**Product**
A CNC horizontal machining centre with two pallets and automatic tool change.

**Who needs it, and why**
- Job shops that mill and drill housings on several sides in one clamping.
- The operator sets up one workpiece safely while the other is cut.

**Work**
- Two 400 × 400 mm pallets, M16 threads on an 80 mm grid, each loaded with up to 350 kg.
- Workpieces up to Ø560 × 800 mm, lowered in by hoist.
- Pallet surface 1,000 to 1,200 mm above the floor.
- Pallets swapped within 8 s, with the work at the changing position.
- Work turns to any angle about the vertical, and stays there under full cutting force at its rim.

**Cutting**
- Travels of at least 500 mm across, 500 mm up and 550 mm towards the spindle.
- Rapid traverse of at least 40 m/min.
- Continuous cutting force of 4,000 N horizontally and 1,500 N vertically.
- Spindle for BT40 holders (7:24, gauge Ø44.45 mm): at least 12,000 rpm, and 100 N m for short cuts.
- At least 36 tools in store, up to 350 mm long and 3.5 kg on average.

**Site**
- At most 4.6 × 2.7 m on the floor and 2.8 m high, doors shut.
- At most 11 t dry.
- Three-phase 400 V, at most 40 kVA; shop air at 6 bar.
- Wet cutting, with chips carried out while the machine runs.
- Guarding to EN ISO 16090-1.

**Volume and maker**
- 300 machines a year.
- We are a machine-tool builder with our own machining, grinding, sheet-metal, painting and assembly departments. Regular suppliers cover castings, forgings, mouldings, weldments, heat treatment, electrics and standard machine elements.

**Design reasoning**

**Loads that size the machine**

- Cutting at the work's rim: 4,000 N × 0.28 m = 1,120 N m about the table's axis.
- Cutting 640 mm above the pallet, whose seats lie 132 mm under its top: 4,000 N × 0.772 m = 3,090 N m of tipping.
- One full and one empty pallet on the changer: 350 kg × 9.81 × 0.41 m = 1.4 kN m.

**Design decisions**

1. **The table moves towards a fixed column.** A travelling column would take saddle and head along, about 2.2 t by estimate. Table, pallet and work come to about 1 t. The table's 630 mm stroke also ends inside the pallet changer, so loading needs no extra axis.

2. **The middle of the machine stays open.** Chips fall into a trough 400 mm wide through the bed, and the spindle's rear end and its lines reach through the saddle into a window in the column. Neither leaves room for a central screw. X and Z therefore have two 40 × 16 ball screws each, 1,390 and 1,040 mm apart.
   - Each 3 kW servo gives 14.3 N m × 2π × 0.9 / 0.016 m = 5,050 N.
   - With the spindle 280 mm off centre, the nearer Z screw takes (520 + 280) / 1,040 = 77% of the cut, or 3,080 N.
   - Y has one braked drive beside the head. It carries about 2,940 N of weight (300 kg by estimate) and the 1,500 N cut.

3. **Two pallets swap by half a turn.** A shuttle needs two parking places, at least 2 × 560 = 1,120 mm abreast, and must empty the table before it can fill it. A fork with pallet centres 410 mm from its post exchanges both at once.
   - It lifts 75 mm, of which 11 mm is free play. The pull stud then clears the clamp by 34 mm.
   - A rack on a 48 mm pitch radius turns it: 12.5 kN × 0.048 m = 600 N m.
   - A closed sheet-metal partition turns with the fork and shields the operator.

4. **The pallet sits on four cones and is pulled down at its centre.** The cones stand on a 190 mm square. A Ø120 piston with a Ø50 rod gives 46 kN at 50 bar, and disc springs add 8 kN. The hold against tipping is 54 kN × 0.095 m = 5,130 N m, against 3,090 N m. The springs alone keep the pallet clamped when the oil fails, but not for cutting.

5. **A direct-drive motor turns the table, and a brake holds it.** The motor's 450 N m peak can't resist 1,120 N m. Oil squeezes a 2 mm steel wall onto a Ø290 drum. Its estimated hold is 1,300 N m.

6. **The spindle has its motor built in.** A Ø100 belt pulley would run at 63 m/s at 12,000 rpm and pull sideways on the shaft. The motor gives 70 N m continuously and 120 N m at its peak. Four 7014 bearings with ceramic balls carry the nose, and cooling oil runs round the stator. Disc springs hold the tool with 10 kN.

7. **The tools hang in a ring beside the column.** A chain of 36 pots would need a joint at every link; a ring needs one bearing and one gear pair. Forty pots at 550 mm radius stand 86 mm apart, so Ø63 holder flanges pass with 23 mm between them.
   - If only one half is filled, 20 × 3.5 kg × 9.81 × 0.35 m = 240 N m. The drive gives about 520 N m.
   - One pot tilts parallel to the spindle, and a double arm swaps both tools. Its 115 mm pull clears the 100 mm of taper and pull stud.

8. **Chips leave by gravity, then by belt.** Pans sloping at 24° cover the Z rails and shed into the trough. A hinged belt 380 mm wide lifts the chips out at the rear. Coolant drains into the tank, where a screen stands before the pumps.

9. **The guards hang on bed and column.** Outriggers carry a 15 mm belt rail; 2 mm walls stand on it and skirts hang from it. Panes are 6 mm polycarbonate. The guard doors have locking interlocks. A 660 mm square roof hatch lets the hoist in; its lid is held by two screws and has no interlock. With the lid off, the fork could turn while a load still hangs on the hoist or a hand reaches in. Before release the lid must get a locking interlock like the doors', so that the fork can't lift, turn or sink while the hatch is open. Still to be worked out are the lock's place clear of the swinging work, the way the lid leaves it, and its cable's way to the cabinet. The model still lacks this interlock.

**How the pieces are made at 300 machines a year**

- *Bed, column, saddle, head, table body:* cast iron GJL-300 in sand, then milled. Cores hollow them out between walls and ribs mostly 20 to 35 mm thick, which keeps the mass down. Core holes let the sand out.
- *Fork:* ductile iron GJS-600 from a flat pattern, since its prongs bend under the pallets.
- *Spindle, clamp and changer shafts:* turned steel, ground where they seat, seal or slide. Sealed bores have lead-in cones.
- *Guards and cabinet:* steel sheet, laser-cut, bent and powder coated. The inside bend radius equals the thickness.
- *Tool pots:* 12,000 a year justify an injection mould. They are PA6-GF30 with 1° draft; a slide forms the cone.
- *Pendant bezels:* 300 of each a year don't justify a mould, so they are milled from ABS plate.
- *Rotor cage:* die-cast in A380 through the stacked rotor.
- *Bought:* rails, ball screws, bearings, servos, table motor, tool-arm cam unit, sliding covers, chip belt, pumps, power pack, chiller and electrical devices.

**Order of assembly**

1. Set the bed on two wedges and two feet; fit the Z rails and drives.
2. Bolt on the column; add the X rails and drives, the saddle, and the Y rails and drive.
3. Fit the head, then the spindle as a finished cartridge, then the sliding covers.
4. Lower the finished rotary table onto its guide blocks.
5. Add the changer drive, set-up stand, magazine and tool arm.
6. Slide in the conveyor from the rear; place the tank and its units.
7. Fit outriggers, cable trays, pans and belt rails, then the fork with its partition.
8. Close up with walls, doors, pendant, roofs and cabinet; add the conveyor's motor, then finish hoses and cables.

**Check against the brief**

| Target | Verdict |
|---|---|
| Pallets 400 mm, M16 on 80 mm | Met |
| 350 kg a pallet | Table rated for 400 kg; the lift gives 18.5 kN for about 1.1 t in all. Lifting one full and one empty pallet is to be tested |
| Work Ø560 × 800 | Met: room for Ø630 × 900 |
| Pallet height | Met: 1,100 mm at the table, 1,089 mm at set-up |
| Swap in 8 s | To be tested: lift 2.9 + turn 2.0 + lower 1.0 + clamp strokes 0.6 = 6.5 s, plus the time to speed up and slow down |
| Any angle, held at the rim | Rotation met; hold to be tested, 1,300 N m estimated against 1,120 |
| Travels | Met: 560, 560 and 630 mm |
| Rapids 40 m/min | Met: 50 m/min at 3,125 rpm; the servos reach 4,000 |
| Cutting force | Horizontally met by the feed drives; the tool taper's hold under side load is to be tested. Vertically to be tested: 4,440 N of 5,050 N, with the head's weight estimated |
| Spindle | Torque met: 120 N m peak. Speed to be tested: the motor reaches 14,000 rpm, but the bearings' 18,000 rpm is a single bearing's figure; the limit of the preloaded set of four must be worked out first |
| Tools | Met: 40 pots; a 350 mm tool passes the guard's widest flange by 60 mm |
| Floor space and height | Met: 4.18 × 2.43 × 2.49 m |
| Mass 11 t | Met: 9.6 t |
| Supply 40 kVA | Not shown yet: the rating is 35 kW, which needs a power factor of at least 35 / 40 = 0.875. That is to be worked out, and the peak with all drives and pumps busy is to be tested |
| Air 6 bar | Met: the air unit and both air cylinders are specified for 6 bar |
| Wet cutting, chips carried out | Two flood nozzles, a shower in the roof and the spindle bring the coolant; the guards' tightness is to be tested, and the belt with long chips |
| EN ISO 16090-1 | Not met while the roof hatch can be opened unnoticed; all else is to be tested |

**Weak spots that remain**

- Work of the full Ø630 × 900 swings with only 5 mm to spare at jambs and roof.
- The Y screw stands 300 mm beside the spindle, so its thrust also twists the head on its guides.
- The 1.4 kN m from unequal pallets goes through the lift ram's short guide; wear there needs a test.
- A380 conducts worse than pure aluminium, so the rotor runs warmer. How much of that heat reaches the bearings at 70 N m must be worked out before release.
- The clamp's jaws open to about Ø30.2 for a Ø29 knob. That leaves 0.6 mm a side, while the swing gear's 0.15 mm backlash alone lets the pallet stray by 0.075 × 410 / 48 = 0.64 mm either way. Whether the knob's chamfer then leads it in is to be tested; if it doesn't, the fork needs a locating stop at each end of its turn.

design.py (build123d, millimetres) builds the pieces and their assembly, and ends with product, the parts list, where each made piece names the folder of its shop programs. Its other words: bodies: what moves as one, the first standing still; joins: how the copies of a body hold; joints: a tree, each at 0 in the pose drawn; stops: copies that meet at the end of a range; couples: gears, screws, belts and cables; followers: pushed along until they touch; springs: their two ends; order: each copy with the way it comes from, and how far; show: about six seconds of the product at work; yearly: how many are made in a year; spec: the ratings, loads, sizes and flows of such a product; drives: what moves each axis; tools: tool points with their payload; harnesses: wires and cables with their ends, holds and runs, cut to length. Part 1 of 12:

FILE: design.py
"""Horizontal machining centre with two 400 mm pallets and a ring magazine for 40 tools.

x runs from the set-up bay to the cabinet, y = 0 is the centre line. Machine X is y, Y is z, Z is x.
Pieces that occur once are built in the machine's frame or in that of their unit (spindle, door, pendant).
"""

import functools
import math
from collections import Counter, namedtuple
from contextlib import contextmanager

from build123d import *


X, Y, Z = Vector(1, 0, 0), Vector(0, 1, 0), Vector(0, 0, 1)
HOME, CUT, ASIDE, SIDES = Location(), Mode.SUBTRACT, Mode.PRIVATE, (-1, 1)

# ---- Main sizes
X_TRAVEL, Y_TRAVEL, Z_TRAVEL = 560, 560, 630
PALLET_TOP, ROOF_Z = 1100, 2100
TABLE_X = 1600  # pallet centre at the spindle end of Z
NOSE_X = TABLE_X + 100
Y_LOW = PALLET_TOP + 80
Y_MID = Y_LOW + Y_TRAVEL / 2
SPINDLE_Z = Y_LOW + 60
CHANGER_REACH = 410  # changer axis to pallet centre
CHANGER_X = TABLE_X - Z_TRAVEL - CHANGER_REACH
WORK_D, WORK_HIGH, WORK_PLAY = 630, 900, 5  # the largest work, and its least room as the pallets swing
SHEET = 2  # guards; the inside bend radius is one thickness

# thread: pitch, clearance hole, cap head, hexagon key
METRIC = {4: (0.7, 4.5, 7, 3), 5: (0.8, 5.5, 8.5, 4), 6: (1, 6.6, 10, 5), 8: (1.25, 9, 13, 6), 10: (1.5, 11, 16, 8),
          12: (1.75, 14, 18, 10), 16: (2, 18, 24, 14), 20: (2.5, 22, 30, 17)}
RUN_OUT = {d: math.ceil(2 * METRIC[d][0]) for d in METRIC} | {4: 1.2}  # thread beyond a screw's tip
BUTTON_HEAD = {4: (7.6, 2.2, 2.5), 5: (9.5, 2.75, 3), 6: (10.5, 3.3, 4), 8: (14, 4.4, 5)}  # diameter, height, key
PIPE = {"G1/8": (9.73, 0.907, 9), "G1/4": (13.16, 1.337, 13)}  # ISO 228 ports: diameter, pitch, depth
FITTINGS = {"G1/8": ("Push-in fitting", 13, 16), "G1/4": ("Hose union", 19, 22)}  # name, across flats, height
PLUG, SENSOR = (8, 1, 6), (12, 1, 60)  # thread, pitch, length
DRAFT = 1  # degrees, on walls that a pattern or mould forms; cores form the square walls of the large castings
CORE_R, ROOT_R = 8, 4  # fillets in cored rooms and at the roots of cast barrels
SEAT_FIT, PRESS_FIT, SLIP_FIT = 0.01, 0.04, 0.04  # on the diameter: under a bearing ring, in a hub, in a pilot
BACKLASH = 0.15
SEAL_LEAD = (1, 3)  # the cone that leads a seal into its bore: depth, length
LIGHT, DARK, CAST_GREY, BLACK = "#d6d6cf paint", "#45484b paint", "#4b5056 paint", "black paint"
IRON, MILD, DC01, C45 = "cast iron GJL-300", "mild steel S235", "steel DC01", "steel C45"
DUCTILE, CASE_STEEL, ALLOY_STEEL, GALVANISED = "ductile iron GJS-600", "case-hardening steel 16MnCr5", "alloy steel 42CrMo4", "galvanised steel DX51D"

# ---- Bed, column, saddle and head
BED_FRONT, BED_WAIST, BED_STEP, BED_REAR = -100, 340, 1950, 2900
BED_NOSE_HALF, BED_HALF, COLUMN_HALF = 450, 690, 640
BED_LOW, BED_TOP, BED_WALL, BED_DECK, RIB = 70, 620, 25, 35, 20
BED_RIBS = [BED_WAIST, 700, 1010, 1320, 1630, BED_STEP, 2350, 2620, BED_REAR]
TROUGH_FLOOR, TROUGH_HALF, TROUGH_MOUTH, TROUGH_ROOF = 330, 200, 270, 540
STAND_X = CHANGER_X - CHANGER_REACH
WEDGE_X, WEDGE_Y, WEDGE_SOLE, FOOT_X, FOOT_Y = 405, 590, 30, 2440, 720
COLUMN_FACE, COLUMN_BACK, COLUMN_TOP, COLUMN_FOOT = 2420, 2820, 2260, 45
WINDOW_HALF = 440
COLUMN_TOE, COLUMN_DOWELS = COLUMN_FACE - 70, [(COLUMN_FACE - 40, s * 365) for s in SIDES]
COLUMN_SCREWS = {COLUMN_FACE - 40: (290, 440, 590), COLUMN_BACK + 38: (290, 590)}  # the cut pulls on the front row

# ---- Guides, size 45 with flanged blocks
RAIL_W, RAIL_H, RAIL_WAIST, RAIL_PITCH, RAIL_SINK = 45, 38, 33, 105, 17
SHOULDER_W, SHOULDER_H = 12.5, 7  # the datum edge that one rail of each axis lies against
BLOCK_H, BLOCK_W, BLOCK_L, BLOCK_HOLES = 60, 120, 140, (80, 100)
RAILS = {"X": (1260, 12), "Y": (990, 10), "Z": (1095, 11)}  # length, screws
X_RAIL_SPAN, X_BLOCK = 535, 272  # rails and blocks from the middle
Y_RAIL_SPAN, Y_BLOCK = 190, 130
Z_RAIL_SPAN, Z_BLOCK, Z_RAIL_SEAT = 350, 140, BED_TOP + 20
Z_RAIL_XS, RAIL_PAD = [TABLE_X - Z_TRAVEL / 2 + s * RAILS["Z"][0] / 2 for s in SIDES], RAIL_W / 2 + SHOULDER_W
SADDLE_BACK = COLUMN_FACE - BLOCK_H
SADDLE_FACE, SADDLE_HALF, SADDLE_HIGH = SADDLE_BACK - 200, 220, 600
HEAD_BACK = SADDLE_FACE - BLOCK_H
PLATE = 40  # flanges that bolt to blocks and nuts

# ---- Feed drives: ball screw 40 x 16 (ball nut 40), FK30 support, servo 130
LEAD, SCREW_D, JOURNAL, SERVO_SHAFT = 16, 40, 30, 24
THREADS = {"X": 710, "Y": 710, "Z": 780}
SCREW_HIGH, NUT_HIGH, NUT_HALF = 80, 45, 40  # axis over the base, housing's face over the axis, half its length
SUPPORT_SEAT, COUPLING_AT, SERVO_FACE = -34, -177, -211  # from the screw's shoulder
BRACKET_HALF, BRACKET_FOOT, BRACKET_SOLE, BRACKET_WALLS, HUB_SCREWS = 66, 95, 20, (22, 32), (11, 72)
NUT_BORE, SUPPORT_BORE, SERVO_BORE, TAIL_BORE, TAIL_ZS = 63.05, 75.05, 110.05, 62, (-8, 24)
BLOCK_INLET, NUT_INLET, OIL_PITCH, OIL_HIGH = (BLOCK_L / 2, BLOCK_H - 12), (46.5, NUT_HALF + 7), 14, 28  # the last two: a distributor's outlets
NUT_NEAREST, OVERTRAVEL = 75, 5  # the nut housing's middle from the shoulder at the end of travel; from there to a buffer
X_SCREW_SPAN, X_SHOULDER, X_NUT = 695, 205, -150
X_SCREW_X = SADDLE_BACK + NUT_HIGH
Y_SCREW_X, Y_SCREW_Y, Y_SHOULDER, Y_NUT = SADDLE_FACE + 75, SADDLE_HALF + SCREW_HIGH, 2045, 230
Z_SCREW_SPAN, Z_SHOULDER = 520, TABLE_X + 75
SERVO_TORQUE, SERVO_PEAK, RAPID = 14.3, 43, 833
THRUST = 2 * math.pi * 0.9 * 1000 / LEAD  # N for each N m

# ---- Rotary table and pallet
WING_LOW = Z_RAIL_SEAT + BLOCK_H
TUB_LOW, TUB_FLOOR, TABLE_DECK, B_SEAT, COLLAR_TOP, TABLE_BACK = 580, 605, 840, 845, 906, 245
B_MOTOR, B_BEARING, B_HOLLOW = (300, 200), (210, 380, 40), 104  # diameter, height; bore, outside, width; bore for the rotary joint
ROTOR_TOP = TUB_FLOOR + B_MOTOR[1]
HUB_LOW, TURNTABLE_D, TURNTABLE_TOP = ROTOR_TOP + 10, 330, 950
BRAKE_DRUM_D, BRAKE_BORE, BRAKE_ZS, BRAKE_LAND, BRAKE_WALL, BRAKE_PLAY = 290, 316, (767, 837), 11, 2, 0.12  # 1,300 N m at 50 bar
BRAKE_SEALS, STATOR_PILOT = (BRAKE_ZS[0] + BRAKE_LAND - 4, BRAKE_ZS[1] - BRAKE_LAND + 4), 8
SKIRT_TOP = TURNTABLE_TOP - 3
SKIRT = [(TURNTABLE_D / 2 + 0.15, SKIRT_TOP), (TURNTABLE_D / 2 + 0.15, SKIRT_TOP - 18), (233, SKIRT_TOP - 45), (233, SKIRT_TOP - 90)]  # its inside
PALLET_HALF, PALLET_CORNER, PALLET_SLAB, PALLET_DEEP, PALLET_PITCH, PALLET_EDGE = 200, 50, 65, 80, 80, 1.5
PALLET_SKIN = 42
PALLET_PLUG, PALLET_FOOT = (60, 12), (340, PALLET_TOP - TURNTABLE_TOP - 18)  # diameter, depth
CONES = [(95 * i, 95 * j) for i in SIDES for j in SIDES]
CONE, CONE_BUSH = [(24, 18), (20, 42)], (60, 42)  # radius and height at both ends of the taper; diameter, height
CONE_SPIGOT, CONE_ROOM, CONE_AIR_R = (40, 8), 16, 14  # diameter, length; the depth of its bore, which is the room for the air; the air holes

# ---- Pallet clamp: three jaws pull the stud down with 54 kN, 46 from oil at 50 bar and 8 from disc springs, which hold without it
CLAMP_BORE, CLAMP_ROD, CLAMP_STROKE, CLAMP_FLANGE, CLAMP_SPIGOT = 120, 50, 8, (198, 22), 124
CLAMP_FLOOR, CLAMP_PISTON, CLAMP_ROOF, CLAMP_EDGE, CLAMP_TOP = 852, (857, 881), 923, 975, 992
CLAMP_SEALS, CLAMP_PORT_Z, CLAMP_SCREWS = CLAMP_ROOF + 5, 912, 170
STUD_SEAT, STUD_NECK, STUD_KNOB, STUD_SHOULDER = 1002, 20, 29, 974
STUD_COLLAR, STUD_SPIGOT = (42, 8), (32, 40)  # diameter, height
PALLET_ROOMS = [(CLAMP_FLANGE[0] + 4, TURNTABLE_TOP + CLAMP_FLANGE[1] + 4), (84, STUD_SEAT), (STUD_SPIGOT[0], STUD_SEAT + STUD_SPIGOT[1] + 1)]  # diameter and ceiling
JAWS, JAW_GAP, JAW_FOOT, JAW_GROOVE = 3, 8.7, (936, 944), 22  # the foot lies in a groove of the piston's rod
JAW_HOOK, JAW_WAIST, JAW_LAND, JAW_PLAY = 3, 4, 3, 0.7  # reach of each hook, relief of the back, length backed by the bore, play under the foot
JAW_ROCK, JAW_RAMP, CLAMP_MOUTH = 10, 30, 62  # degrees of the foot's relief and of the ramp that shuts a jaw; the bore that it opens into
JOINT_THREAD, JOINT_HEAD, JOINT_SEALS = (24, 1.5, 16), 102, (35.5, 79.5)  # the last: bores of the O-rings in its head
JOINT_GROOVES = {"pallet clamp": (31, 38), "cone blast": (44.5, 48.5)}  # radii
JOINT_INLETS = {"pallet release": -24, "pallet clamp": 0, "cone blast": 24}
BLAST_RING, BLAST_RISER, BLAST_Z, BLAST_TURN = (144, 13), 68, HUB_LOW + 20, 90  # the air's room round the nose: diameter, depth

# ---- Spindle, measured back from the nose face. Inside
GAUGE, TAPER_LONG = 44.45, 65.4  # BT40 spindle, 7:24
TAPER_END = GAUGE - TAPER_LONG * 7 / 24
KEY_W, KEY_IN, KEY_OUT, KEY_DEEP, SHAFT_NOSE = 15.9, 23.5, 42, 8, 88.88
NOSE_D, SNOUT_D, BARREL_D = 156, 220, 184
CAP_AT, HOUSING_AT, FLANGE_AT, SNOUT_AT, JACKET_AT, REAR_AT, CYLINDER_AT, SHAFT_END = 3, 18, 110, 135, 200, 540, 590, 620
FRONT_SIZE, REAR_SIZE = (70, 110, 20), (55, 90, 18)  # bearings 7014 and N1011
FRONT_BEARINGS, REAR_BEARING = (30, 50, 130, 150), 550
SPACER_ZS, FRONT_NUT, REAR_NUT = (FRONT_BEARINGS[1] + FRONT_SIZE[2], FRONT_BEARINGS[2]), FRONT_BEARINGS[-1] + FRONT_SIZE[2], REAR_BEARING + REAR_SIZE[2]
SHAFT_THREADS = [(FRONT_SIZE[0], 2, FRONT_NUT - 1, FRONT_NUT + 24), (REAR_SIZE[0], 2, REAR_NUT - 1, REAR_NUT + 24)]
CORE, STATOR_D, ROTOR_D, ROTOR_BORE, AIR_GAP, END_TURNS, END_RING = (255, 495), 160, 99, 66, 0.5, 32, 7
STATOR_SLOTS, STATOR_SLOT = 36, [(51.5, -2.2), (68, -3.7), (68, 3.7), (51.5, 2.2)]
ROTOR_BARS, BAR_D, BAR_CIRCLE = 28, 6.5, 90
ENCODER_SEAT, ENCODER_TEETH, ENCODER_ZS = 50, 64, (604, 616)  # module 1
HEAD_SHIELD_X = 1995
HEAD_FACES = [x - NOSE_X for x in (HEAD_SHIELD_X + SHEET, HEAD_BACK, Y_SCREW_X - NUT_HIGH)]  # seats of shield, blocks and nut housing
# Drillings from the head's rear face, by their angle: three run on into the nose flange, two end at the motor jacket.
NOSE_LINES = {"far coolant": (0, "G1/4"), "purge air": (135, "G1/8"), "near coolant": (180, "G1/4")}
JACKET_LINES = {"cooling oil in": 225, "cooling oil out": 45}
LINE_R, LINE_D, JACKET_LINE_R, GALLERY_R, GALLERY_Z, PURGE_Z = 101, 8, 105, 64, 122, 10.5
COOLING_GROOVE, COOLING_GROOVES, JACKET_SEALS = (5, 20), 7, (CORE[0] - 20, CORE[1] + 15)  # depth, width
JACKET_FEED = CORE[1] - COOLING_GROOVE[1] / 2
NOZZLE_REACH, NOZZLE_TIP, NOZZLE_LEAN = 84, 20, 35  # the flood nozzles pass the nose, and their jets meet 120 ahead of it

# ---- Tool clamp, as it stands with no tool in: disc springs pull the stud through a collet with 10 kN, oil releases it
DRAW_STROKE, RELEASE_GAP, GRIP_EDGE, GRIP_OPENS = 8, 2, 88, 2.2  # ahead of the edge the collet's fingers open by so much
DRAW_HEAD, DRAW_D, DRAW_BORE, DRAW_ZS, STUD_SOCKET = 25, 20, 6, (123, 135, 745), (15.3, 108)
GRIP_THREAD = (14, 1.5, 14)
SPRING_BORE, SPRINGS, SIGNAL_ZS, SIGNAL_D = 40.6, (270, 585), (634, 640), 56
DRAW_THREAD = (DRAW_D, 1, SIGNAL_ZS[1] - 26, SIGNAL_ZS[1] + 10)
RELEASE_BORE, RELEASE_ROD, RELEASE_D, RELEASE_PISTON, RELEASE_END, SPINDLE_END, BELL_BORE = 85, 36, 116, (694, 714), 730, 762, 82
RELEASE_FLOOR = RELEASE_PISTON[0] - 6 - DRAW_STROKE - RELEASE_GAP
UNION_THREAD, UNION_STEM, UNION_LONG = (40, 1.5, 12), (12, 1.25, 14), 60
UNION_INLETS = {"spindle coolant": (0, "G1/4"), "taper blast": (22, "G1/8")}  # height over the axis
LEAD_R, GLAND_R = 69, 73  # where the stator's leads pass the rear housing and the gland
SWITCHES = {30: SIGNAL_ZS[0] - DRAW_STROKE - 1, 150: SIGNAL_ZS[0] + 1, 220: SIGNAL_ZS[1] + 2}  # angle: place, for released, clamped and empty

# ---- Sliding covers
Y_GUIDE_HALF, X_GUIDE_HALF, X_COVER_EDGE = 150, 470, 124
SHIELD_POSTS = [(s * Y_RAIL_SPAN, Y_MID + t * (SADDLE_HIGH - 20)) for s in SIDES for t in SIDES]

# ---- Pallet changer
PALLET_LIFT = 75
FORK_ZS, FORK_YS, FORK_TIP, FORK_BEAM, FORK_PLAY = (975, 1005), (174, 245), 570, (30, 1035), 11
FORK_PINS, FORK_PIN = [(-140, s * FORK_YS[0]) for s in SIDES], (16, 20, 8)  # from the pallet's middle; diameter, depth, height
FORK_PAD = PALLET_TOP - PALLET_DEEP - FORK_PLAY
WING_Y, WING_DROP = 505, 12  # outer edge, degrees
PARTITION_LOW, PARTITION_TOP, PARTITION_WINDOW = 935, 1960, (92, 311, 1157, 1827)
SKIN_X, HEADER_X, HEADER_ZS, JAMB_PLAY = FORK_BEAM[0] + SHEET, 41, (1875, 2055), 3
PARTITION_HALF = CHANGER_REACH + WORK_D // 2 + WORK_PLAY - JAMB_PLAY
ROOF_FOLD_LOW = PALLET_TOP + PALLET_LIFT - FORK_PLAY + WORK_HIGH + WORK_PLAY
POST_D, RAM_D, PISTON_D, RAM_FLOOR, CHANGER_TOP = 50, 100, 120, 785, 930
POST_ZS, POST_BEARING, FLOOR_SEAT, PISTON_HIGH = (BED_TOP + 15, ROOF_Z + 15), (50, 90, 20), RAM_FLOOR - 60, 45
POST_KEY, GEAR_ROOM, RACK_BORE, RACK_LONG = (14, 9, 5.5), 112, 52, 210  # keyed shaft 50: width, height, depth
POST_SLIDE, FLOOR_SPIGOT = 49.9, (114, 27)  # the post above its bearing seats; the ram floor's press fit, under the shoulder that it seats on
LIFT_VALVE = (14, 40)  # half its body, and the height of its union
CUP_SEAL = (7.5, 10)  # section
FLOOR_SEAL, RAM_SEALS, SPIGOT_SEAL, GLAND_SEAL = RAM_FLOOR - 18, (RAM_FLOOR + 15, RAM_FLOOR + 30), CHANGER_TOP - 6, CHANGER_TOP + 17
SWING_MODULE, SWING_TEETH, SWING_ZS = 4, 24, (675, 715)
KEYWAYS = {"Gear key": (SWING_ZS[0] + 2, SWING_ZS[1] - 2), "Feather key": (FORK_ZS[0] + 5, FORK_BEAM[1] + PALLET_LIFT - 5)}
SWING_R = SWING_MODULE * SWING_TEETH / 2
SWING_STROKE = round(math.pi * SWING_R, 1)
RACK_GAPS = range(-14, 3)  # pitches from the gear's middle
RACK_X, RACK_Z, RACK_END, CHANGER_HALF = SWING_R + 20, sum(SWING_ZS) / 2, -180, 200

# ---- Tool changer
ARM_R, ARM_PULL, ARM_XS = 265, 115, (NOSE_X - 29, NOSE_X - 9)
ARM_Y = X_TRAVEL / 2 + ARM_R
POTS, POT_R, POT_LONG, POT_TAIL = 40, 550, 115, 40  # count, radius of the pivots, pivot to gauge line, offset of the tail
POT_Y = ARM_Y + ARM_R
POT_HALF, POT_WALL, TRUNNION, TAIL_ROLLER = 15, 3.5, (12, 24), 24  # a trunnion's diameter and reach
POT_KEY = (16, 25.5, 28.5)  # width at its root; from the pot's axis
RIM_R, RIM_TOP, POT_SLOT, KEEPERS, KEEPER_T, KEEPER_ZS = POT_R + 7, 14, (60, 2 * POT_HALF + 0.6, -32), 4, 3, (-60, -24)
ARM_BORE = 30.03
V_GROOVE_X, GRIP_R, RIDGE_R, RIDGE_HALF = NOSE_X - 16.6, 31.7, 27, 2.1  # for the flange of a BT40 holder
PLUNGER_D, PLUNGER_Y, PLUNGER_ZS, PLUNGER_SPRING, PLUNGER_TRAVEL, PLUNGER_FIT = 10, -17, (46, ARM_R - 20.5), 32, 8.5, 0.06  # a passing holder asks 7.6 of the travel
GRIP_KEY = (KEY_IN, 50, 8, 41)  # from the grip's middle: nose, tail; thickness; its screw
LOCK_Y, LOCK_Z, LOCK_D, LOCK_STEM, LOCK_HEAD, LOCK_TRAVEL = PLUNGER_Y + 7, 56, 9, 6, 7.9, 5
PLUNGER_HELD = 2.5  # pushed back by a holder that lies in the grip
PLUNGER_COIL = (6.2, 8.6)  # inside and outside of the springs of plungers and lock pins
PLUNGER_NECKS = [(4.6, LOCK_Z - 2.2, LOCK_Z + 6), (7.8, LOCK_Z + 6, LOCK_Z + 2.2 + PLUNGER_TRAVEL)]  # for the lock pin's head and its stem
MAGAZINE_X = NOSE_X + POT_LONG + POT_R
MAGAZINE_BEARING, WHEEL_BACK, GEAR_SEAT, AXLE_END = (160, 295, 35), -77, 25, 65  # along the wheel's axis from the pivots
INDEX_MODULE, INDEX_TEETH = 3, (20, 120)
GEAR_BORE, AXLE_BORE, WHEEL_WINDOW, KEEPER_GAP = 225, 50, 190, 0.1  # the gap in degrees
AXLE_D, AXLE_SPIGOT, PILOT = 120, 66, 4  # pilots so deep centre bearing, wheel, axle and drive plate
BRACKET_SEATS = [(MAGAZINE_BEARING[1], PILOT), (240, 2 * PILOT), (AXLE_D, 3 * PILOT)]  # diameter, depth
WORM_WHEEL = (76, 56, 76)  # on the hollow shaft of the conveyor's gear motor: diameter, from, to
MOTOR_SHAFT, MOTOR_KEY, MOTOR_KEYWAY = 25, (8, 7, 4), (20, 52)  # keyed shaft 25 of the magazine's and the conveyor's gear motor, from its flange
PINION_AT, PINION_PILOT = INDEX_MODULE * sum(INDEX_TEETH) / 2, 70.1
TILT_ROD = 100 - POT_R
RING_ZS, RING_POSTS = (12.3 - POT_TAIL, 22.3 - POT_TAIL), [(x, s * y) for x, y in ((-475, 55), (240, 415)) for s in SIDES]
CAM_BOX = (1740, 1945, 478, 725, 1250, 1580)
POST_FOOT_XS, POST_LIP = (CAM_BOX[0] - 50, CAM_BOX[0] + 145), 40

# ---- Chip conveyor, tank and fluid units
CONVEYOR = [(40, 425), (2960, 425), (3390, 1040), (3680, 1040)]  # its middle line, from tail drum to head drum
CONVEYOR_HALF, CASING_HALF, DRUM_R, CASING = 192, 95, 55, 3
DRUM_SHAFT, DRUM_JOURNAL, CHAIN_WHEEL_Y = 40, 24.92, CONVEYOR_HALF - 10
BUSH_SEAT, BUSH_FLANGE, CASING_END = 32, 4, 100
CASING_LINE = [(CONVEYOR[0][0] - CASING_END, CONVEYOR[0][1]), *CONVEYOR[1:3], (CONVEYOR[3][0] + CASING_END, CONVEYOR[3][1])]
CHIP_BELT, BELT_BEND, BELT_TRACK, TRACK_PLAY, TRACK_XS = 4, 100, (20, 6), 0.5, (150, 3605)  # the belt's thickness and bend radius; the flat bar it rolls on
BELT_ROLLER, CLEAT, CLEAT_PITCH, CLEAT_HALF = 19, 25, 254, 168
CHUTE_XS, CHUTE_LOW, CHUTE_MESH = (3485, CASING_LINE[3][0]), 750, 40  # the grille lies over 200 under the cleats
TAKE_UP, SLIDE_T, SLIDE_HALF, SLIDE_XS, SLIDE_LIP = (-10, 30), 6, 72, (-145, CASING_END + 24), 48  # the head drum's travel, and the slides that carry it
SLIDE_CLAMPS, JACK_IN, MOTOR_FLANGE, MOTOR_SEAT = [(-95, 32 * s) for s in SIDES], 26, 11, CONVEYOR_HALF + CASING + SLIDE_T
TANK = (1190, 3430, 805, 1300, 490)
TANK_SCREEN_X, TANK_HATCH, SIGHT_GLASS = 2700, (2845, 1130), (2845, 90)
HATCH, HATCH_LAP = (250, 190), 22  # service openings and their covers
PUMPS, PACK_X, NIPPLE = [(1900, 1050), (2600, 1050)], 1370, 10
PUMP_OUTLETS, CHILLER_PORTS = [(x, -110 - NIPPLE, 42) for x in (-32, 0, 32)], [(x, -210 - NIPPLE, 330) for x in (-130, -90, 110)]
PACK_VALVES, PACK_PORT_ZS = dict(zip(("swing", "lift", "pallet release", "table brake", "tool release"), range(-88, 89, 44))), (284, 254)
AIR_VALVES, AIR_PORT_X, AIR_PORT_ZS = dict(zip(("purge air", "taper blast", "cone blast", "tilt", "shutter"), range(-52, 53, 26))), -40 - NIPPLE, (47, 23)
SERVICE_Y, SERVICE_HALF, OIL_PORT_YS = 600, 70, (-45, -20, 5)  # the units on the rear wall

# ---- Guards. Paths run anticlockwise round the machine, seen from above
SKIRT_LOW, BELT_LOW, BELT_TOP, SILL_Z = 200, 715, 730, 984
WALL_TOP = ROOF_Z - SHEET
WALL_Y, SEAM_X, POST_X, RECESS_Y, COVER_X, CABINET_Y, REAR_X = 850, 725, 1312, -742, 1953, -950, 3475
FRONT_X, FRONT_HALF, SETUP_DOOR_HALF, DOOR_ZS = -280, 570, 410, (1000, 2030)
MAGAZINE_FRONT, MAGAZINE_Y, MAGAZINE_DOOR, REAR_SEAM = 1100, 1390, (2080, 3000), 720  # tools 400 long pass the flanges inside
SIDE_WINDOW, SETUP_WINDOW = (131, 386, 1126, 1840), (181, 368, 83, 916)
MAGAZINE_WINDOW = SETUP_WINDOW
BARS_X, BAR_ZS = (110, 411), (732, 1052)
POST_LEFT, POST_LOW = 1197, 1812
PIVOT_IN, DOOR_THICK, DOOR_PLAY, DOOR_SWING = 10, 22, 4, 114  # hinged doors
PIVOT_D, PIVOT_SHANK, PIVOT_FIT, SWIVEL_FIT = 10, 8, 0.08, 0.14
STRIKE_IN, TONGUE_Z, TONGUE = 45, 60, (14, 12, 3)  # the interlock from a door's edge; its tongue's height, and width, reach and thickness
FLANGE_SCREW = 18  # from a panel's face
SETUP_SIDE = [(FRONT_X, -FRONT_HALF), (0, -WALL_Y), (SEAM_X - 1, -WALL_Y), (SEAM_X - 1, 25 - WALL_Y)]
SETUP_WALL = [(FRONT_X + 30, -SETUP_DOOR_HALF), (FRONT_X, -SETUP_DOOR_HALF), *SETUP_SIDE]
SETUP_SKIRT = [(FRONT_X, -1), *SETUP_SIDE]
LEDGE = [(SEAM_X + 1, 25 - WALL_Y), (SEAM_X + 1, -WALL_Y), (POST_X - 58, -WALL_Y), (POST_X, 12 - WALL_Y), (POST_X, -770)]
RECESS = [(POST_X + 1, -768), (1487, RECESS_Y), (COVER_X - 1, RECESS_Y)]
CORNER = [(COVER_X, RECESS_Y - 1), (COVER_X, CABINET_Y), (2243, CABINET_Y), (2243, CABINET_Y + 12), (2268, CABINET_Y + 12)]
PENDANT_WALL = [(SEAM_X + 1, -WALL_Y), (POST_LEFT + 3, -783), (POST_LEFT + 3, -744), (POST_X - 14, -730)]
POST = [(POST_LEFT, -786), (POST_LEFT, -WALL_Y), (POST_X - 8, -WALL_Y), (POST_X - 8, -724)]
MAGAZINE_CORNER = [(MAGAZINE_DOOR[0], MAGAZINE_Y), (MAGAZINE_FRONT, MAGAZINE_Y), (MAGAZINE_FRONT, WALL_Y), (SEAM_X + 1, WALL_Y)]
REAR_CORNER = [(REAR_X, REAR_SEAM + 1), (REAR_X, MAGAZINE_Y), (MAGAZINE_DOOR[1], MAGAZINE_Y), (MAGAZINE_DOOR[1], MAGAZINE_Y - 30)]
REAR = [(REAR_X, 2 - COLUMN_HALF), (REAR_X, REAR_SEAM - 1)]
FRONT_GAP = [(FRONT_X, SETUP_DOOR_HALF - 2), (FRONT_X, 2 - SETUP_DOOR_HALF)]
MAGAZINE_GAP = [(MAGAZINE_DOOR[1] - 2, MAGAZINE_Y), (MAGAZINE_DOOR[0] + 2, MAGAZINE_Y)]
ROOF_SEAM, ROOF_RIB = CHANGER_X + 60, (25, 3, 1180)  # an angle: legs, thickness, length
REACH_GUARD = (2180, -445)  # so far the roof covers the axes, against a hand from the operator's side
LOADING_HATCH = (STAND_X - 330, STAND_X + 330, -330, 330)  # for a hoist

# ---- Work chamber
PAN_EDGE, PAN_LOW, PAN_SLOPE = 300, 800, 24  # inner edge, its height, degrees
PAN_LIP, GUTTER = (250, 766), (226, 266, 10)  # the drip edge, over the trough; the grooves that lead across the bed's bridges under it
PAN_POST_Y, PAN_POSTS = 585, {-1: (540, 1420), 1: (540,)}  # the far pan also hangs on the tool wall
TOOL_WALL_Y = 470
TOOL_WALL = [(SEAM_X + 1, WALL_Y - 34), (1150, TOOL_WALL_Y), (COVER_X, TOOL_WALL_Y)]
SHUTTER_Y, SHUTTER_XS, SHUTTER_ZS, SHUTTER_LIFT, SHUTTER_LUG = 452, (1168, 1880), (1066, 1850), 740, 1205
RODLESS, CARRIAGE = (40, SHUTTER_LIFT + 220), (120, 22)  # the shutter's cylinder: square, length; its carriage: length, height
MIST_PORT, NOZZLE_AT = (887, 338), (1330, 250)
FLOOD_LAMP, FLOOD_SIZE, FLOOD_TILT = (1350, 125, 2076), (310, 260), 20  # the upper corner of its face, its size, degrees: the largest work passes under it
FLOOD_FOOT = Vector(FLOOD_LAMP[0] + FLOOD_SIZE[0] / 2, 288, WALL_TOP)
X_COVER_X, SADDLE_SHIELD_X, Y_COVER_X = 1960, 1975, 1982
COVER_WINDOW, COVER_HALF, SHIELD_HALF, WIPER_PLAY = 254, 560, 410, 0.1

# ---- Operator door, in its own frame: u along its track, v inward
DOOR_ORIGIN, DOOR_TURN, DOOR_TRAVEL = (1300, -722), 8, 530
DOOR_US, DOOR_V, DOOR_TOP, DOOR_GAP = (-25, 612), 32, 2050, (12, 601)
DOOR_GRID, GRID_PITCH, GRID_HOLE = (284, 1490), 79, 62  # middle, pitch, square
TRACK_HIGH, TRACK_V, ROOF_TRACK_V, TRACK_US, RUNNERS = 28, 48, 895, (-490, 600), (80, 560)
SKYLIGHT, SKYLIGHT_LAP = (-390, 550, 330, 790), 35
AT_DOOR = Pos(*DOOR_ORIGIN, 0) * Rot(0, 0, DOOR_TURN)
STRIKE_V, STRIKE_OUT = TRACK_V - 1, DOOR_THICK - 2 * SHEET - TONGUE[2]  # the tongue's leg lies behind the door's return
AT_STRIKE = AT_DOOR * Pos(DOOR_US[1] + STRIKE_OUT, STRIKE_V, SILL_Z) * Rot(0, 0, -90)

# ---- On the roof
TOWER_AT, TOWER_D, TOWER_TOP = (148, -800), 70, 2395
ROOF_BOX = (997, 1259, -770, -650, 2193)
TUBE_LAMP, ELBOW_X, ELBOW_Z = (1690, -330, 2175), 1848, 2262

# ---- The user's fixture on the outer pallet, from the pallet's middle
FIXTURE_FACE, FIXTURE_ZS, FIXTURE_BASE = 93, (205, 520), 38

# ---- Pendant, in its own frame: u along its face from the bezels' right edge, v inward
AT_PENDANT = Pos(1256, -854, 0) * Rot(0, 0, 12)
PENDANT_US, PENDANT_VS, PENDANT_PIVOT, SWIVEL_D = (-525, 52), (8, 68), (12, 38), 36
PENDANT_SWING, STOP_R = (-4, 80), 12.5
PENDANT_ZS = (SILL_Z + DOOR_PLAY, POST_LOW - DOOR_PLAY)
BEZEL_FACE, BEZEL_POCKET, BEZEL_SPLIT, BEZEL_EDGE, BEZEL_SLOPE = -4, 1, -130, 1.5, 30
KEY_BOARD, MAT, KEY_SWITCH, CONTROL_BACK = 1, 2.2, 1.6, 30  # each mat lies on a board with a switch under each key, and the board on the box
MAT_BACK = PENDANT_VS[0] - KEY_BOARD
SCREEN, SCREEN_FLANGE = (-474, -183, 1427, 1644), 6


def key_rows(u, z, columns, rows, du, dz):
    return [(u + i * du, z - j * dz) for i in range(columns) for j in range(rows)]


# name: (middles, width, height)
KEYS = {
    "Top": (key_rows(-361, 1758, 2, 2, 31, 42), 17, 18),
    "Screen": (key_rows(-468, 1411, 12, 1, 25.4, 0), 22, 11),
    "Keyboard": ([*key_rows(-478, 1348, 9, 5, 17.3, 17.7), *key_rows(-496, 1313, 1, 3, 0, 17.7), *key_rows(-322, 1348, 1, 3, 0, 17.7), (-322, 1277), (-502, 1351),
                  *key_rows(-296, 1348, 4, 2, 16.6, 17.7), *key_rows(-279, 1295, 1, 2, 0, 17.7), *key_rows(-295, 1286, 2, 1, 32, 0), *key_rows(-246, 1295, 1, 2, 0, 17.7),
                  *key_rows(-202, 1275, 2, 1, 32, 0)], 12, 12),
    "Operator": ([*key_rows(-434, 1216, 4, 2, 19.5, 22), *key_rows(-342, 1216, 3, 2, 19.5, 22), *key_rows(-271, 1216, 3, 1, 19.5, 0), *key_rows(-273, 1182, 2, 2, 19.5, 21),
                  (-229, 1161), *key_rows(-425, 1161, 2, 1, 39, 0), *key_rows(-425, 1140, 3, 1, 19.5, 0), *key_rows(-322, 1161, 1, 2, 0, 41), *key_rows(-343, 1140, 2, 1, 41, 0),
                  *key_rows(-343, 1095, 2, 2, 41, 30), *key_rows(-271, 1125, 3, 1, 19.5, 0), *key_rows(-162, 1129, 1, 2, 0, 21), *key_rows(-201, 1086, 3, 1, 19.5, 0),
                  (-182, 1063), *key_rows(-494, 1135, 2, 1, 30, 0)], 16, 17),
}
# name: (u and z of the two sockets on its board's back, columns and rows of its matrix)
KEY_SOCKETS = {"Top": (-345.5, 1737, 2, 2), "Screen": (-328, 1411, 4, 3), "Keyboard": (-230, 1335, 9, 8), "Operator": (-370, 1178, 7, 7)}
# name: (side of the split, bottom, top, pockets)
BEZELS = {
    "Top": (-1, 1682, 1801, [(-511, -395, 1701, 1785), (-379, -313, 1701, 1785), (-297, -231, 1701, 1785), (-215, -149, 1701, 1785)]),
    "Screen": (-1, 1374, 1682, [(-153, -136, 1498, 1566)]),
    "Keyboard": (-1, 1253, 1374, []),
    "Operator": (-1, 986, 1253, [(-511, -147, 1045, 1235), (-511, -462, 995, 1036), (-454, -254, 995, 1036), (-246, -147, 995, 1036)]),
    "Upper side": (1, 1476, 1801, [(-114, -15, 1701, 1785), (-114, -15, 1495, 1682)]),
    "Middle side": (1, 1144, 1472, [(-114, -15, 1368, 1456), (-114, -15, 1162, 1352)]),
    "Lower side": (1, 1021, 1140, [(-114, -15, 1035, 1122)]),
}
# name: (unit, bezel, u, z, head, height, thread, finish)
CONTROLS = {
    "Stop button": ("emergency stop 22, mushroom 40, two break contacts", "Operator", -480, 1196, 40, 32, 22, "red plastic"),
    "Handwheel": ("manual pulse generator 72, 100 pulses, 5 V", "Operator", -405, 1089, 72, 26, 22, "black plastic"),
    "Override knob": ("coded rotary switch with knob", "Operator", -252, 1076, 30, 20, 16, "black plastic"),
    "Mode key switch": ("key selector switch 16, three positions", "Operator", -180, 1203, 22, 14, 16, "chrome"),
    "Start button": ("lit push button 16, green, 24 V", "Operator", -495, 1073, 21, 11, 16, "green plastic"),
    "Hold button": ("lit push button 16, red, 24 V", "Operator", -467, 1073, 21, 11, 16, "red plastic"),
    "Power on button": ("push button 12, green, 24 V", "Top", -411, 1756, 18, 8, 12, "green plastic"),
    "Power off button": ("push button 12, red, 24 V", "Top", -411, 1724, 18, 8, 12, "red plastic"),
    "Door key switch": ("key switch 12, two positions", "Top", -447, 1717, 15, 10, 12, "chrome"),
    "Pointer stick": ("pointing stick 12", "Keyboard", -184, 1335, 17, 8, 12, "grey plastic"),
}

# ---- Electrical cabinet
CABINET_XS, CABINET_BACK, CABINET_DOOR_ZS, PLINTH_TOP = (2272, REAR_X), -COLUMN_HALF, (317, 2004), 289
CABINET_MOUTH, MOUNTING_PLATE_Y = CABINET_Y + 27, -COLUMN_HALF - 25
CABINET_SWINGS = (131, 192)  # until the tablet holder meets the corner cover, and the door the disconnect switch
TABLET_HOLDER, CABINET_LATCH, CABINET_KEY = (2326, 2601, 1383, 1574), (2940, 2986, 998, 1175), (3339, 1076)
LATCH_AT = Vector(sum(CABINET_LATCH[:2]) / 2, CABINET_Y, CABINET_LATCH[3] - 26)
LATCH_BOSS, LATCH_SPINDLE, LATCH_SQUARE, LATCH_GRIP, LATCH_TONGUE = 22, 12, 8, DOOR_THICK + 0.3, (108, 28, 6)  # the last: reach, width, thickness
SOCKET_COVERS, SOCKET_ZS, RATING_PLATE = {"Small": (3095, 3198), "Large": (3213, 3355)}, (447, 543), (3005, 3078, 394, 543)
DISCONNECT = (3628, -880, -660, 1555, 2085)
DUCT_WIDE, DUCT_DEEP, DUCT_ZS, RISER_X, DUCT_START, FINGER_PITCH = 80, 100, (950, 1340), 3395, 2345, 20
WIRING_Y = MOUNTING_PLATE_Y - DUCT_DEEP / 2
DIN_RAIL, DIN_RAILS = (35, 7.5, 27), {"Long": (1000, 1145), "Short": (460, 790)}  # top-hat rail 35 x 7.5 and its foot; length and height of each
DRIVE_ROW = 1480
# name: (unit, x, z or its rail, width, height, depth, grams, sections of its front)
DEVICES = {
    "Controller": ("CNC controller with logic unit, 24 V 60 W", 2350, DRIVE_ROW, 120, 380, 172, 3200, 2),
    "Changer amplifier": ("servo amplifier 0.75 kW, 400 V", 2500, DRIVE_ROW, 60, 380, 172, 2800, 1),
    "Y and B amplifier": ("servo amplifier for Y and B, 2 x 3 kW, 400 V", 2570, DRIVE_ROW, 90, 380, 172, 5500, 1),
    "Z amplifier": ("servo amplifier for Z, 2 x 3 kW, 400 V", 2670, DRIVE_ROW, 90, 380, 172, 5500, 1),
    "X amplifier": ("servo amplifier for X, 2 x 3 kW, 400 V", 2770, DRIVE_ROW, 90, 380, 172, 5500, 1),
    "Spindle amplifier": ("spindle amplifier 22 kW, 400 V", 2870, DRIVE_ROW, 150, 380, 172, 10700, 1),
    "Supply module": ("regenerative supply module 30 kW, 400 V", 3030, DRIVE_ROW, 150, 380, 172, 10700, 1),
    "Main breaker": ("moulded-case breaker 3 pole 63 A, 400 V, lockable", 3235, 1560, 105, 165, 110, 1500, 3),
    "Line reactor": ("line reactor and filter 63 A, 400 V", 3110, 600, 220, 200, 150, 16000, 3),
    "Input and output rack": ("input and output rack, 96 in, 64 out, 24 V", 2355, "Long", 320, 150, 110, 2200, 8),
    "Safety relay": ("safety relay, two channels, 24 V", 2685, "Long", 45, 150, 115, 400, 2),
    "Control supply": ("power supply 400 V to 24 V 20 A", 2750, "Long", 90, 150, 130, 1500, 1),
    "Circuit breakers": ("miniature circuit breakers 6 A, five poles on a comb busbar, 400 V", 2860, "Long", 90, 150, 105, 600, 5),
    "Motor starters": ("six motor starters to 4 A on a comb busbar, 400 V, coils 24 V", 2980, "Long", 270, 150, 125, 4200, 6),
    "Main contactor": ("contactor 3 pole 65 A, coil 24 V", 3260, "Long", 75, 150, 120, 1300, 3),
    "Terminal strip": ("terminal strip, 36 tiered blocks with 4 A fuses for 24 V and earth feet", 2355, "Short", 432, 110, 105, 1600, 36),
}
COOLER, COOLER_VENTS = (3085, 3445, 1110, 2060, 240), [(3125, 3405, 1160, 1270), (3125, 3405, 1915, 2025)]  # on the back wall; cold air falls behind the plate

# ---- Cable trays and energy chains
TRAY_Z, TRAY_TOP, TIE_HOLE, TIE_BRIDGE, TIE_MOUNT = BELT_LOW + SHEET, BELT_LOW + 40, 5.5, 14, 8  # a tie passes two holes so far apart, or a mount so high
NEAR_TRAY, FAR_TRAY, REAR_TRAY = (20, 2180, -668, -598), (780, 2825, 730, 835), (2825, 3042, -630, 835)
NEAR_LANE, FAR_LANES, REAR_LANES = -634, {"cables": 755, "air": 788, "hoses": 816}, {"cables": 2852, "hoses": 2905}
Chain = namedtuple("Chain", "wide high radius travel")
CHAINS = {"X": Chain(100, 46, 135, X_TRAVEL), "Y": Chain(100, 46, 135, Y_TRAVEL), "Z": Chain(76, 32, 90, Z_TRAVEL)}
END_LINK, CHAIN_CHEEK, CHAIN_BAR, CHAIN_TIE = 55, 10, 2, 20  # the last: from a chain's mouth to the tie before it
CHAIN_FOOT, CHAIN_FEET = (14, 3), {"X": (-1, 1), "Y": (1, 1), "Z": (-1, 1)}  # the end links' feet, and the side of the fixed and the moving leg that has them
CHAIN_X, X_CHAIN_MOUTH, Y_CHAIN_MOUTH, Z_CHAIN_Y, Z_CHAIN_MOUTH = 2985, -35, 45, 672, TABLE_X - 60  # the Y chain's from the spindle's axis
CHAIN_LANES, Z_CHAIN_LANES = {"cables": CHAIN_X - 21, "hoses": CHAIN_X + 20}, {"cables": Z_CHAIN_Y - 15, "hoses": Z_CHAIN_Y + 14}
X_CHAIN_TOP, Z_CHAIN_TOP = (TRAY_Z + 2 * CHAINS[axis].radius + CHAINS[axis].high for axis in "XZ")
HEAD_REAR, CARRIER_HALF, CARRIER_T = NOSE_X + CYLINDER_AT, 118, 3
SADDLE_ARM_Y, SADDLE_ARM_ZS, SADDLE_ARM_T = CARRIER_HALF - CARRIER_T - 2 * CHAINS["Y"].radius, (1200, 1580), 5
TABLE_ARM_TOP, TABLE_SOCKETS = BED_TOP + SCREW_HIGH + NUT_HIGH + PLATE, [(20, 742), (55, 778)]
REAR_ENTRY, REAR_BORES = (2835, 2995, 708, 776), {"cables": (2869, 48), "chain": (CHAIN_LANES["cables"], 34)}
SIDE_ENTRY, SIDE_BORE = (WIRING_Y - 30, WIRING_Y + 30, DUCT_ZS[0] - 30, DUCT_ZS[0] + 30), 40
SPOUT, SPOUT_D, SPOUT_SEAT = (2990, 378), 76.1, 86  # the conveyor's drain into the tank
STOP_BUTTONS = {"Front": (FRONT_X, -220, 900), "Magazine": (2320, MAGAZINE_Y, 810)}


# ======== Features


def frame(at, z=Z, x=None):
    """A place whose own z and x axes point as given."""
    return Location(Plane(origin=at, x_dir=x, z_dir=z))


def spot(place, *point):
    return (place * Pos(*point)).position


def aim(place, way):
    return spot(place, *way) - place.position


def circle_of(d, count, start=0):
    turns = [math.radians(start + k * 360 / count) for k in range(count)]
    return [(d / 2 * math.cos(a), d / 2 * math.sin(a)) for a in turns]


def polar(r, degrees, z=0):
    return Vector(r * math.cos(math.radians(degrees)), r * math.sin(math.radians(degrees)), z)


def spread(first, last, count):
    return [first + k * (last - first) / (count - 1) for k in range(count)]


def oblong(u0, u1, v0, v1, r=0):
    return [(u0, v0, r), (u1, v0, r), (u1, v1, r), (u0, v1, r)]


def octagon(half, corner):
    near = half - corner
    return [(half, -near), (half, near), (near, half), (-near, half), (-half, near), (-half, -near), (-near, -half), (near, -half)]


def mirrored(points):
    """An outline from its half, mirrored in its first coordinate."""
    return [*points, *[(-u, *rest) for u, *rest in reversed(points)]]


def across(axis, at):
    """The sketch plane square to an axis. Its coordinates are y, z across "x"; x, z across "y"; x, y across "z"."""
    return {"x": Plane.YZ.offset(at), "y": Plane.XZ.offset(-at), "z": Plane.XY.offset(at)}[axis]


def outline(points):
    """A face from corners (u, v) or (u, v, radius)."""
    corners = [Vector(p[0], p[1]) for p in points]
    ends, edges = [], []
    for k, (corner, point) in enumerate(zip(corners, points)):
        radius = point[2] if len(point) > 2 else 0
        back, ahead = (corners[k - 1] - corner).normalized(), (corners[(k + 1) % len(corners)] - corner).normalized()
        half = math.acos(max(-1, min(1, back.dot(ahead)))) / 2
        leg = radius / math.tan(half)
        ends.append((corner + back * leg, corner + ahead * leg))
        if radius:
            crown = corner + (back + ahead).normalized() * (radius / math.sin(half) - radius)
            edges.append(Edge.make_three_point_arc(ends[-1][0], crown, ends[-1][1]))
    edges += [Edge.make_line(ends[k - 1][1], end[0]) for k, end in enumerate(ends) if (ends[k - 1][1] - end[0]).length > 1e-5]
    return Face(Wire(edges))


def prism(axis, points, start, end, mode=Mode.ADD):
    """An outline, extruded along an axis."""
    way = {"x": X, "y": Y, "z": Z}[axis]
    return extrude(across(axis, min(start, end)) * outline(points), amount=abs(end - start), dir=way, mode=mode)


def cored(axis, points, start, end):
    """The room that a core leaves: a prism with its ends' edges rounded too."""
    room = prism(axis, points, start, end, ASIDE).solid()
    ends = room.faces().filter_by({"x": Axis.X, "y": Axis.Y, "z": Axis.Z}[axis])
    return room.fillet(CORE_R, ends.edges())


def drafted(axis, points, start, end, mode=Mode.ADD):
    """An outline at start, extruded so that it narrows toward end by the draft."""
    face, way = across(axis, start) * outline(points), {"x": X, "y": Y, "z": Z}[axis] * math.copysign(1, end - start)
    extrude(face if face.normal_at().dot(way) > 0 else -face, amount=abs(end - start), dir=way, taper=DRAFT, mode=mode)


def lean(height):
    """How far a drafted wall leans in over a height."""
    return height * math.tan(math.radians(DRAFT))


def block(x0, x1, y0, y1, z0, z1, mode=Mode.ADD):
    with Locations(((x0 + x1) / 2, (y0 + y1) / 2, (z0 + z1) / 2)):
        Box(abs(x1 - x0), abs(y1 - y0), abs(z1 - z0), mode=mode)


def rods(starts, way, d, length, mode=Mode.ADD):
    with Locations(*[frame(start, way) for start in starts]):
        return Cylinder(d / 2, length, align=(Align.CENTER, Align.CENTER, Align.MIN), mode=mode)


def rod(start, way, d, length, mode=Mode.ADD):
    rods([start], way, d, length, mode)


def turned(profile, at=(0, 0, 0), way=Z, mode=Mode.ADD):
    """A profile of (radius, height), revolved."""
    revolve(frame(at, way) * (Plane.XZ * outline(profile)), axis=Axis(at, way), mode=mode)


def ring(bore, d, start, end):
    """A plain ring about z."""
    with BuildPart() as part:
        turned(oblong(bore / 2, d / 2, start, end))
    return part.part


def land(r, start, end, first=0, last=0):
    """A cylinder's line in a turned profile, with chamfers at its ends: positive on a shaft, negative in a bore."""
    way = math.copysign(1, end - start)
    return [*[(r - first, start)] * bool(first), (r, start + way * abs(first)), (r, end - way * abs(last)), *[(r - last, end)] * bool(last)]

def lead_in(r, mouth, inward=-1):
    """The cone at a sealed bore's mouth in a turned profile, from the outside in."""
    return [(r + SEAL_LEAD[0], mouth), (r, mouth + inward * SEAL_LEAD[1])]


def o_ring_groove(d, cord, z, side=1):
    """It squeezes an O-ring by 16% against a shaft of diameter d, or with side -1 against a bore."""
    turned(oblong(d / 2 - side * 0.5, d / 2 + side * 0.84 * cord, z - cord / 2 - 0.45, z + cord / 2 + 0.45), mode=CUT)


def keyway(d, key, start, end, mode=CUT, tight=0):
    """A round-ended keyway on the +y side of a shaft, or the key that lies in it."""
    half, floor = (key[0] + tight) / 2, d / 2 - key[2]
    prism("y", oblong(-half, half, start, end, half), floor, floor + key[1], mode)


def hub_keyway(d, key, start, end, play=0):
    wide, high, deep = key
    block(-(wide + play) / 2, (wide + play) / 2, 0, d / 2 + high - deep + 0.3, start, end, CUT)


def left_of(a, b):
    way = (Vector(*b) - Vector(*a)).normalized()
    return Vector(-way.Y, way.X)


def folded(axis, path, start, end, t=SHEET):
    """Sheet bent along a path, with the metal on the path's left."""
    normals = [left_of(a, b) for a, b in zip(path, path[1:])]
    face, back = [], []
    for point, before, after in zip(path, [normals[0], *normals], [*normals, normals[-1]]):
        turn = before.cross(after).Z
        radii = (0, 0) if abs(turn) < 1e-6 else (2 * t, t) if turn > 0 else (t, 2 * t)
        inner = Vector(*point) + (before + after) * (t / (1 + before.dot(after)))
        face.append((*point, radii[0]))
        back.append((inner.X, inner.Y, radii[1]))
    prism(axis, face + back[::-1], start, end)


def wall(path, z0, z1, top=30, bottom=30, plain=(), t=SHEET):
    """An upright panel bent along a path. Its long faces, but for those in plain, have mitred flanges to the left."""
    bend = 2 * t
    folded("z", path, z0 + bend * bool(bottom), z1 - bend * bool(top), t)
    normals = [left_of(a, b) for a, b in zip(path, path[1:])]
    mitres = [0, *[math.tan(math.atan2(a.cross(b).Z, a.dot(b)) / 2) for a, b in zip(normals, normals[1:])], 0]
    flanged = [k for k in range(len(normals)) if k not in plain and math.dist(*path[k:k + 2]) >= 90]
    for k in flanged:
        a, b, inward = Vector(*path[k]), Vector(*path[k + 1]), normals[k]
        along, length = (b - a).normalized(), (b - a).length
        first, last = bend * abs(mitres[k]) + 0.5, length - bend * abs(mitres[k + 1]) - 0.5
        for width, z, up in ((top, z1, 1), (bottom, z0, -1)):
            if width:
                knee = outline([(0, z - up * bend), (0, z, bend), (bend, z), (bend, z - up * t), (t, z - up * t, t), (t, z - up * bend)])
                extrude(Plane(a + along * first, x_dir=inward, z_dir=along) * knee, amount=last - first, dir=along)
                run = [(width - bend) * max(m, 0) * (k + s in flanged) for m, s in zip(mitres[k:k + 2], SIDES)]
                flat = outline([(first, bend), (last, bend), (last - run[1], width), (first + run[0], width)])
                extrude(Plane(a + Z * z, x_dir=along, z_dir=Z) * flat, amount=t, dir=Z * -up)


def beside(path, k, inset, z, count=2, margin=60):
    """Screw places along face k of a panel's path."""
    a, b = Vector(*path[k]), Vector(*path[k + 1])
    runs = spread(margin, (b - a).length - margin, count) if count > 1 else [(b - a).length / 2]
    return [a + (b - a).normalized() * s + left_of(path[k], path[k + 1]) * inset + Z * z for s in runs]


def shifted(path, by):
    """A path moved to its left."""
    normals = [left_of(a, b) for a, b in zip(path, path[1:])]
    moved = [Vector(*p) + (a + b) * (by / (1 + a.dot(b))) for p, a, b in zip(path, [normals[0], *normals], [*normals, normals[-1]])]
    return [(p.X, p.Y) for p in moved]


def far_side(path):
    return [(x, -y) for x, y in reversed(path)]


# ======== Parts list, places, screws and order of assembly

Seat = namedtuple("Seat", "top base d length points way grip sink through")
Hole = namedtuple("Hole", "kind mouth way d depth pitch", defaults=[0])
PIECES, MAKERS, PLACES, BODY_OF, DRILLINGS, PORTS, SOCKETS, BARRELS = {}, {}, {}, {}, {}, {}, {}, {}
SEATS, JOINS, JOINTS, COUPLES, DRIVES, STOPS, FOLLOWERS, SPRUNG = [], [], [], [], [], [], [], []
ORDER = [[]]


def made(name, maker, material, finish, **more):
    MAKERS[name] = maker
    PIECES[name] = {"folder": name.lower().replace("-", "").replace(" ", "_"), "material": material, "finish": finish, **more}


def bought(name, maker, unit, material, finish, grams, **more):
    MAKERS[name] = maker
    PIECES[name] = {"bought": unit, "material": material, "finish": finish, "grams": grams, **more}


def piece_of(copy):
    return copy.rpartition("-")[0]


def new_copy(piece, place=HOME, body="frame"):
    copy = f"{piece}-{sum(piece_of(c) == piece for c in PLACES) + 1}"
    PLACES[copy], BODY_OF[copy] = place, body
    return copy


def step(names, way=Z, travel=300):
    """One step of the order. way is where the copies come from, or a list of moves from their place outward."""
    ORDER[-1].append({"put": list(names), **({"path": way} if isinstance(way, list) else {"from": way, "travel": travel})})
    return names


def put(piece, place=HOME, body="frame", way=Z, travel=300):
    return step([new_copy(piece, place, body)], way, travel)[0]


def put_all(piece, places, body="frame", way=Z, travel=300):
    return step([new_copy(piece, place, body) for place in places], way, travel)


@contextmanager
def group(name, way=Z, travel=300):
    """A unit that is built aside and then fitted as one."""
    ORDER.append([])
    yield
    steps = ORDER.pop()
    ORDER[-1].append({"group": name, "steps": steps})
    step(["@" + name], way, travel)


def join(how, first, *others):
    JOINS.extend([other, first, how] for other in others)


def screw_piece(size, button=False):
    """Enters a screw in the parts list, and gives its name."""
    name = f"{'Button' if button else 'Cap'} screw {size}"
    MAKERS[name] = functools.partial(make_button_screw if button else make_cap_screw, *map(int, size[1:].split("x")))
    PIECES[name] = {"bought": f"{'ISO7380' if button else 'ISO4762'} {size}"}
    return name


def fasten(top, base, size, points, way, grip, sink=0, button=False, through=(), out=()):
    """Screws with their heads at points, through grip of top into base. sink is the depth of a counterbore, out the moves that lead out of a tight place."""
    d, length = map(int, size[1:].split("x"))
    points = [Vector(*p) for p in points]
    SEATS.append(Seat(top, base, d, length, points, way, grip, sink, through))
    free = length + sink + 2
    return put_all(screw_piece(size, button), [frame(p, -way) for p in points], BODY_OF[top], [way * -free, *out] if out else -way, free)


def fasten_in(place, top, base, size, points, way, *more, **named):
    """As fasten, with points and way in a unit's own frame."""
    return fasten(top, base, size, [spot(place, *p) for p in points], aim(place, way), *more, **named)


def panel_screws(top, base, points, way, place=HOME, out=()):
    return fasten_in(place, top, base, "M5x10", points, way, SHEET, button=True, out=out)


def fit_seal(piece, place, body="frame"):
    ORDER[-1].append({"put": [new_copy(piece, place, body)], "in_place": "opened"})


def fit_o_ring(d, cord, place, body="frame", side=1):
    """The ring for o_ring_groove."""
    bore = round(2 * (d + (0.84 * side - 1) * cord)) / 2
    name = f"O-ring {bore:g}x{cord}"
    MAKERS[name], PIECES[name] = functools.partial(make_o_ring, bore, cord), {"bought": f"ORING {bore:g}x{cord}", "material": "rubber NBR"}
    fit_seal(name, place, body)


def fit_set_screw(base, size, tip, way, wall, out=()):
    """A set screw through a wall of base, with tip and way in the frame of base."""
    d, length = map(int, size[1:].split("x"))
    name, place = f"Set screw {size}", PLACES[base]
    MAKERS[name], PIECES[name] = functools.partial(make_set_screw, d, length), {"bought": f"ISO4026 {size}"}
    drill(piece_of(base), "tap", [Vector(tip) - way * wall], way, d, wall + d / 4)
    return put(name, place * frame(Vector(tip) - way * length, -way), BODY_OF[base], [aim(place, -way) * (wall + 2), *out])


def fit_plug(base, mouth, way, d, depth):
    """A cross drilling in base, shut by a taper plug."""
    size, pitch, long = PLUG
    drill(piece_of(base), "tap", [mouth], way, size, long + 2, pitch)
    drill(piece_of(base), "clear", [mouth], way, d, depth)
    put("Taper plug", PLACES[base] * frame(mouth + way * 0.5, -way), BODY_OF[base], aim(PLACES[base], -way), long + 4)
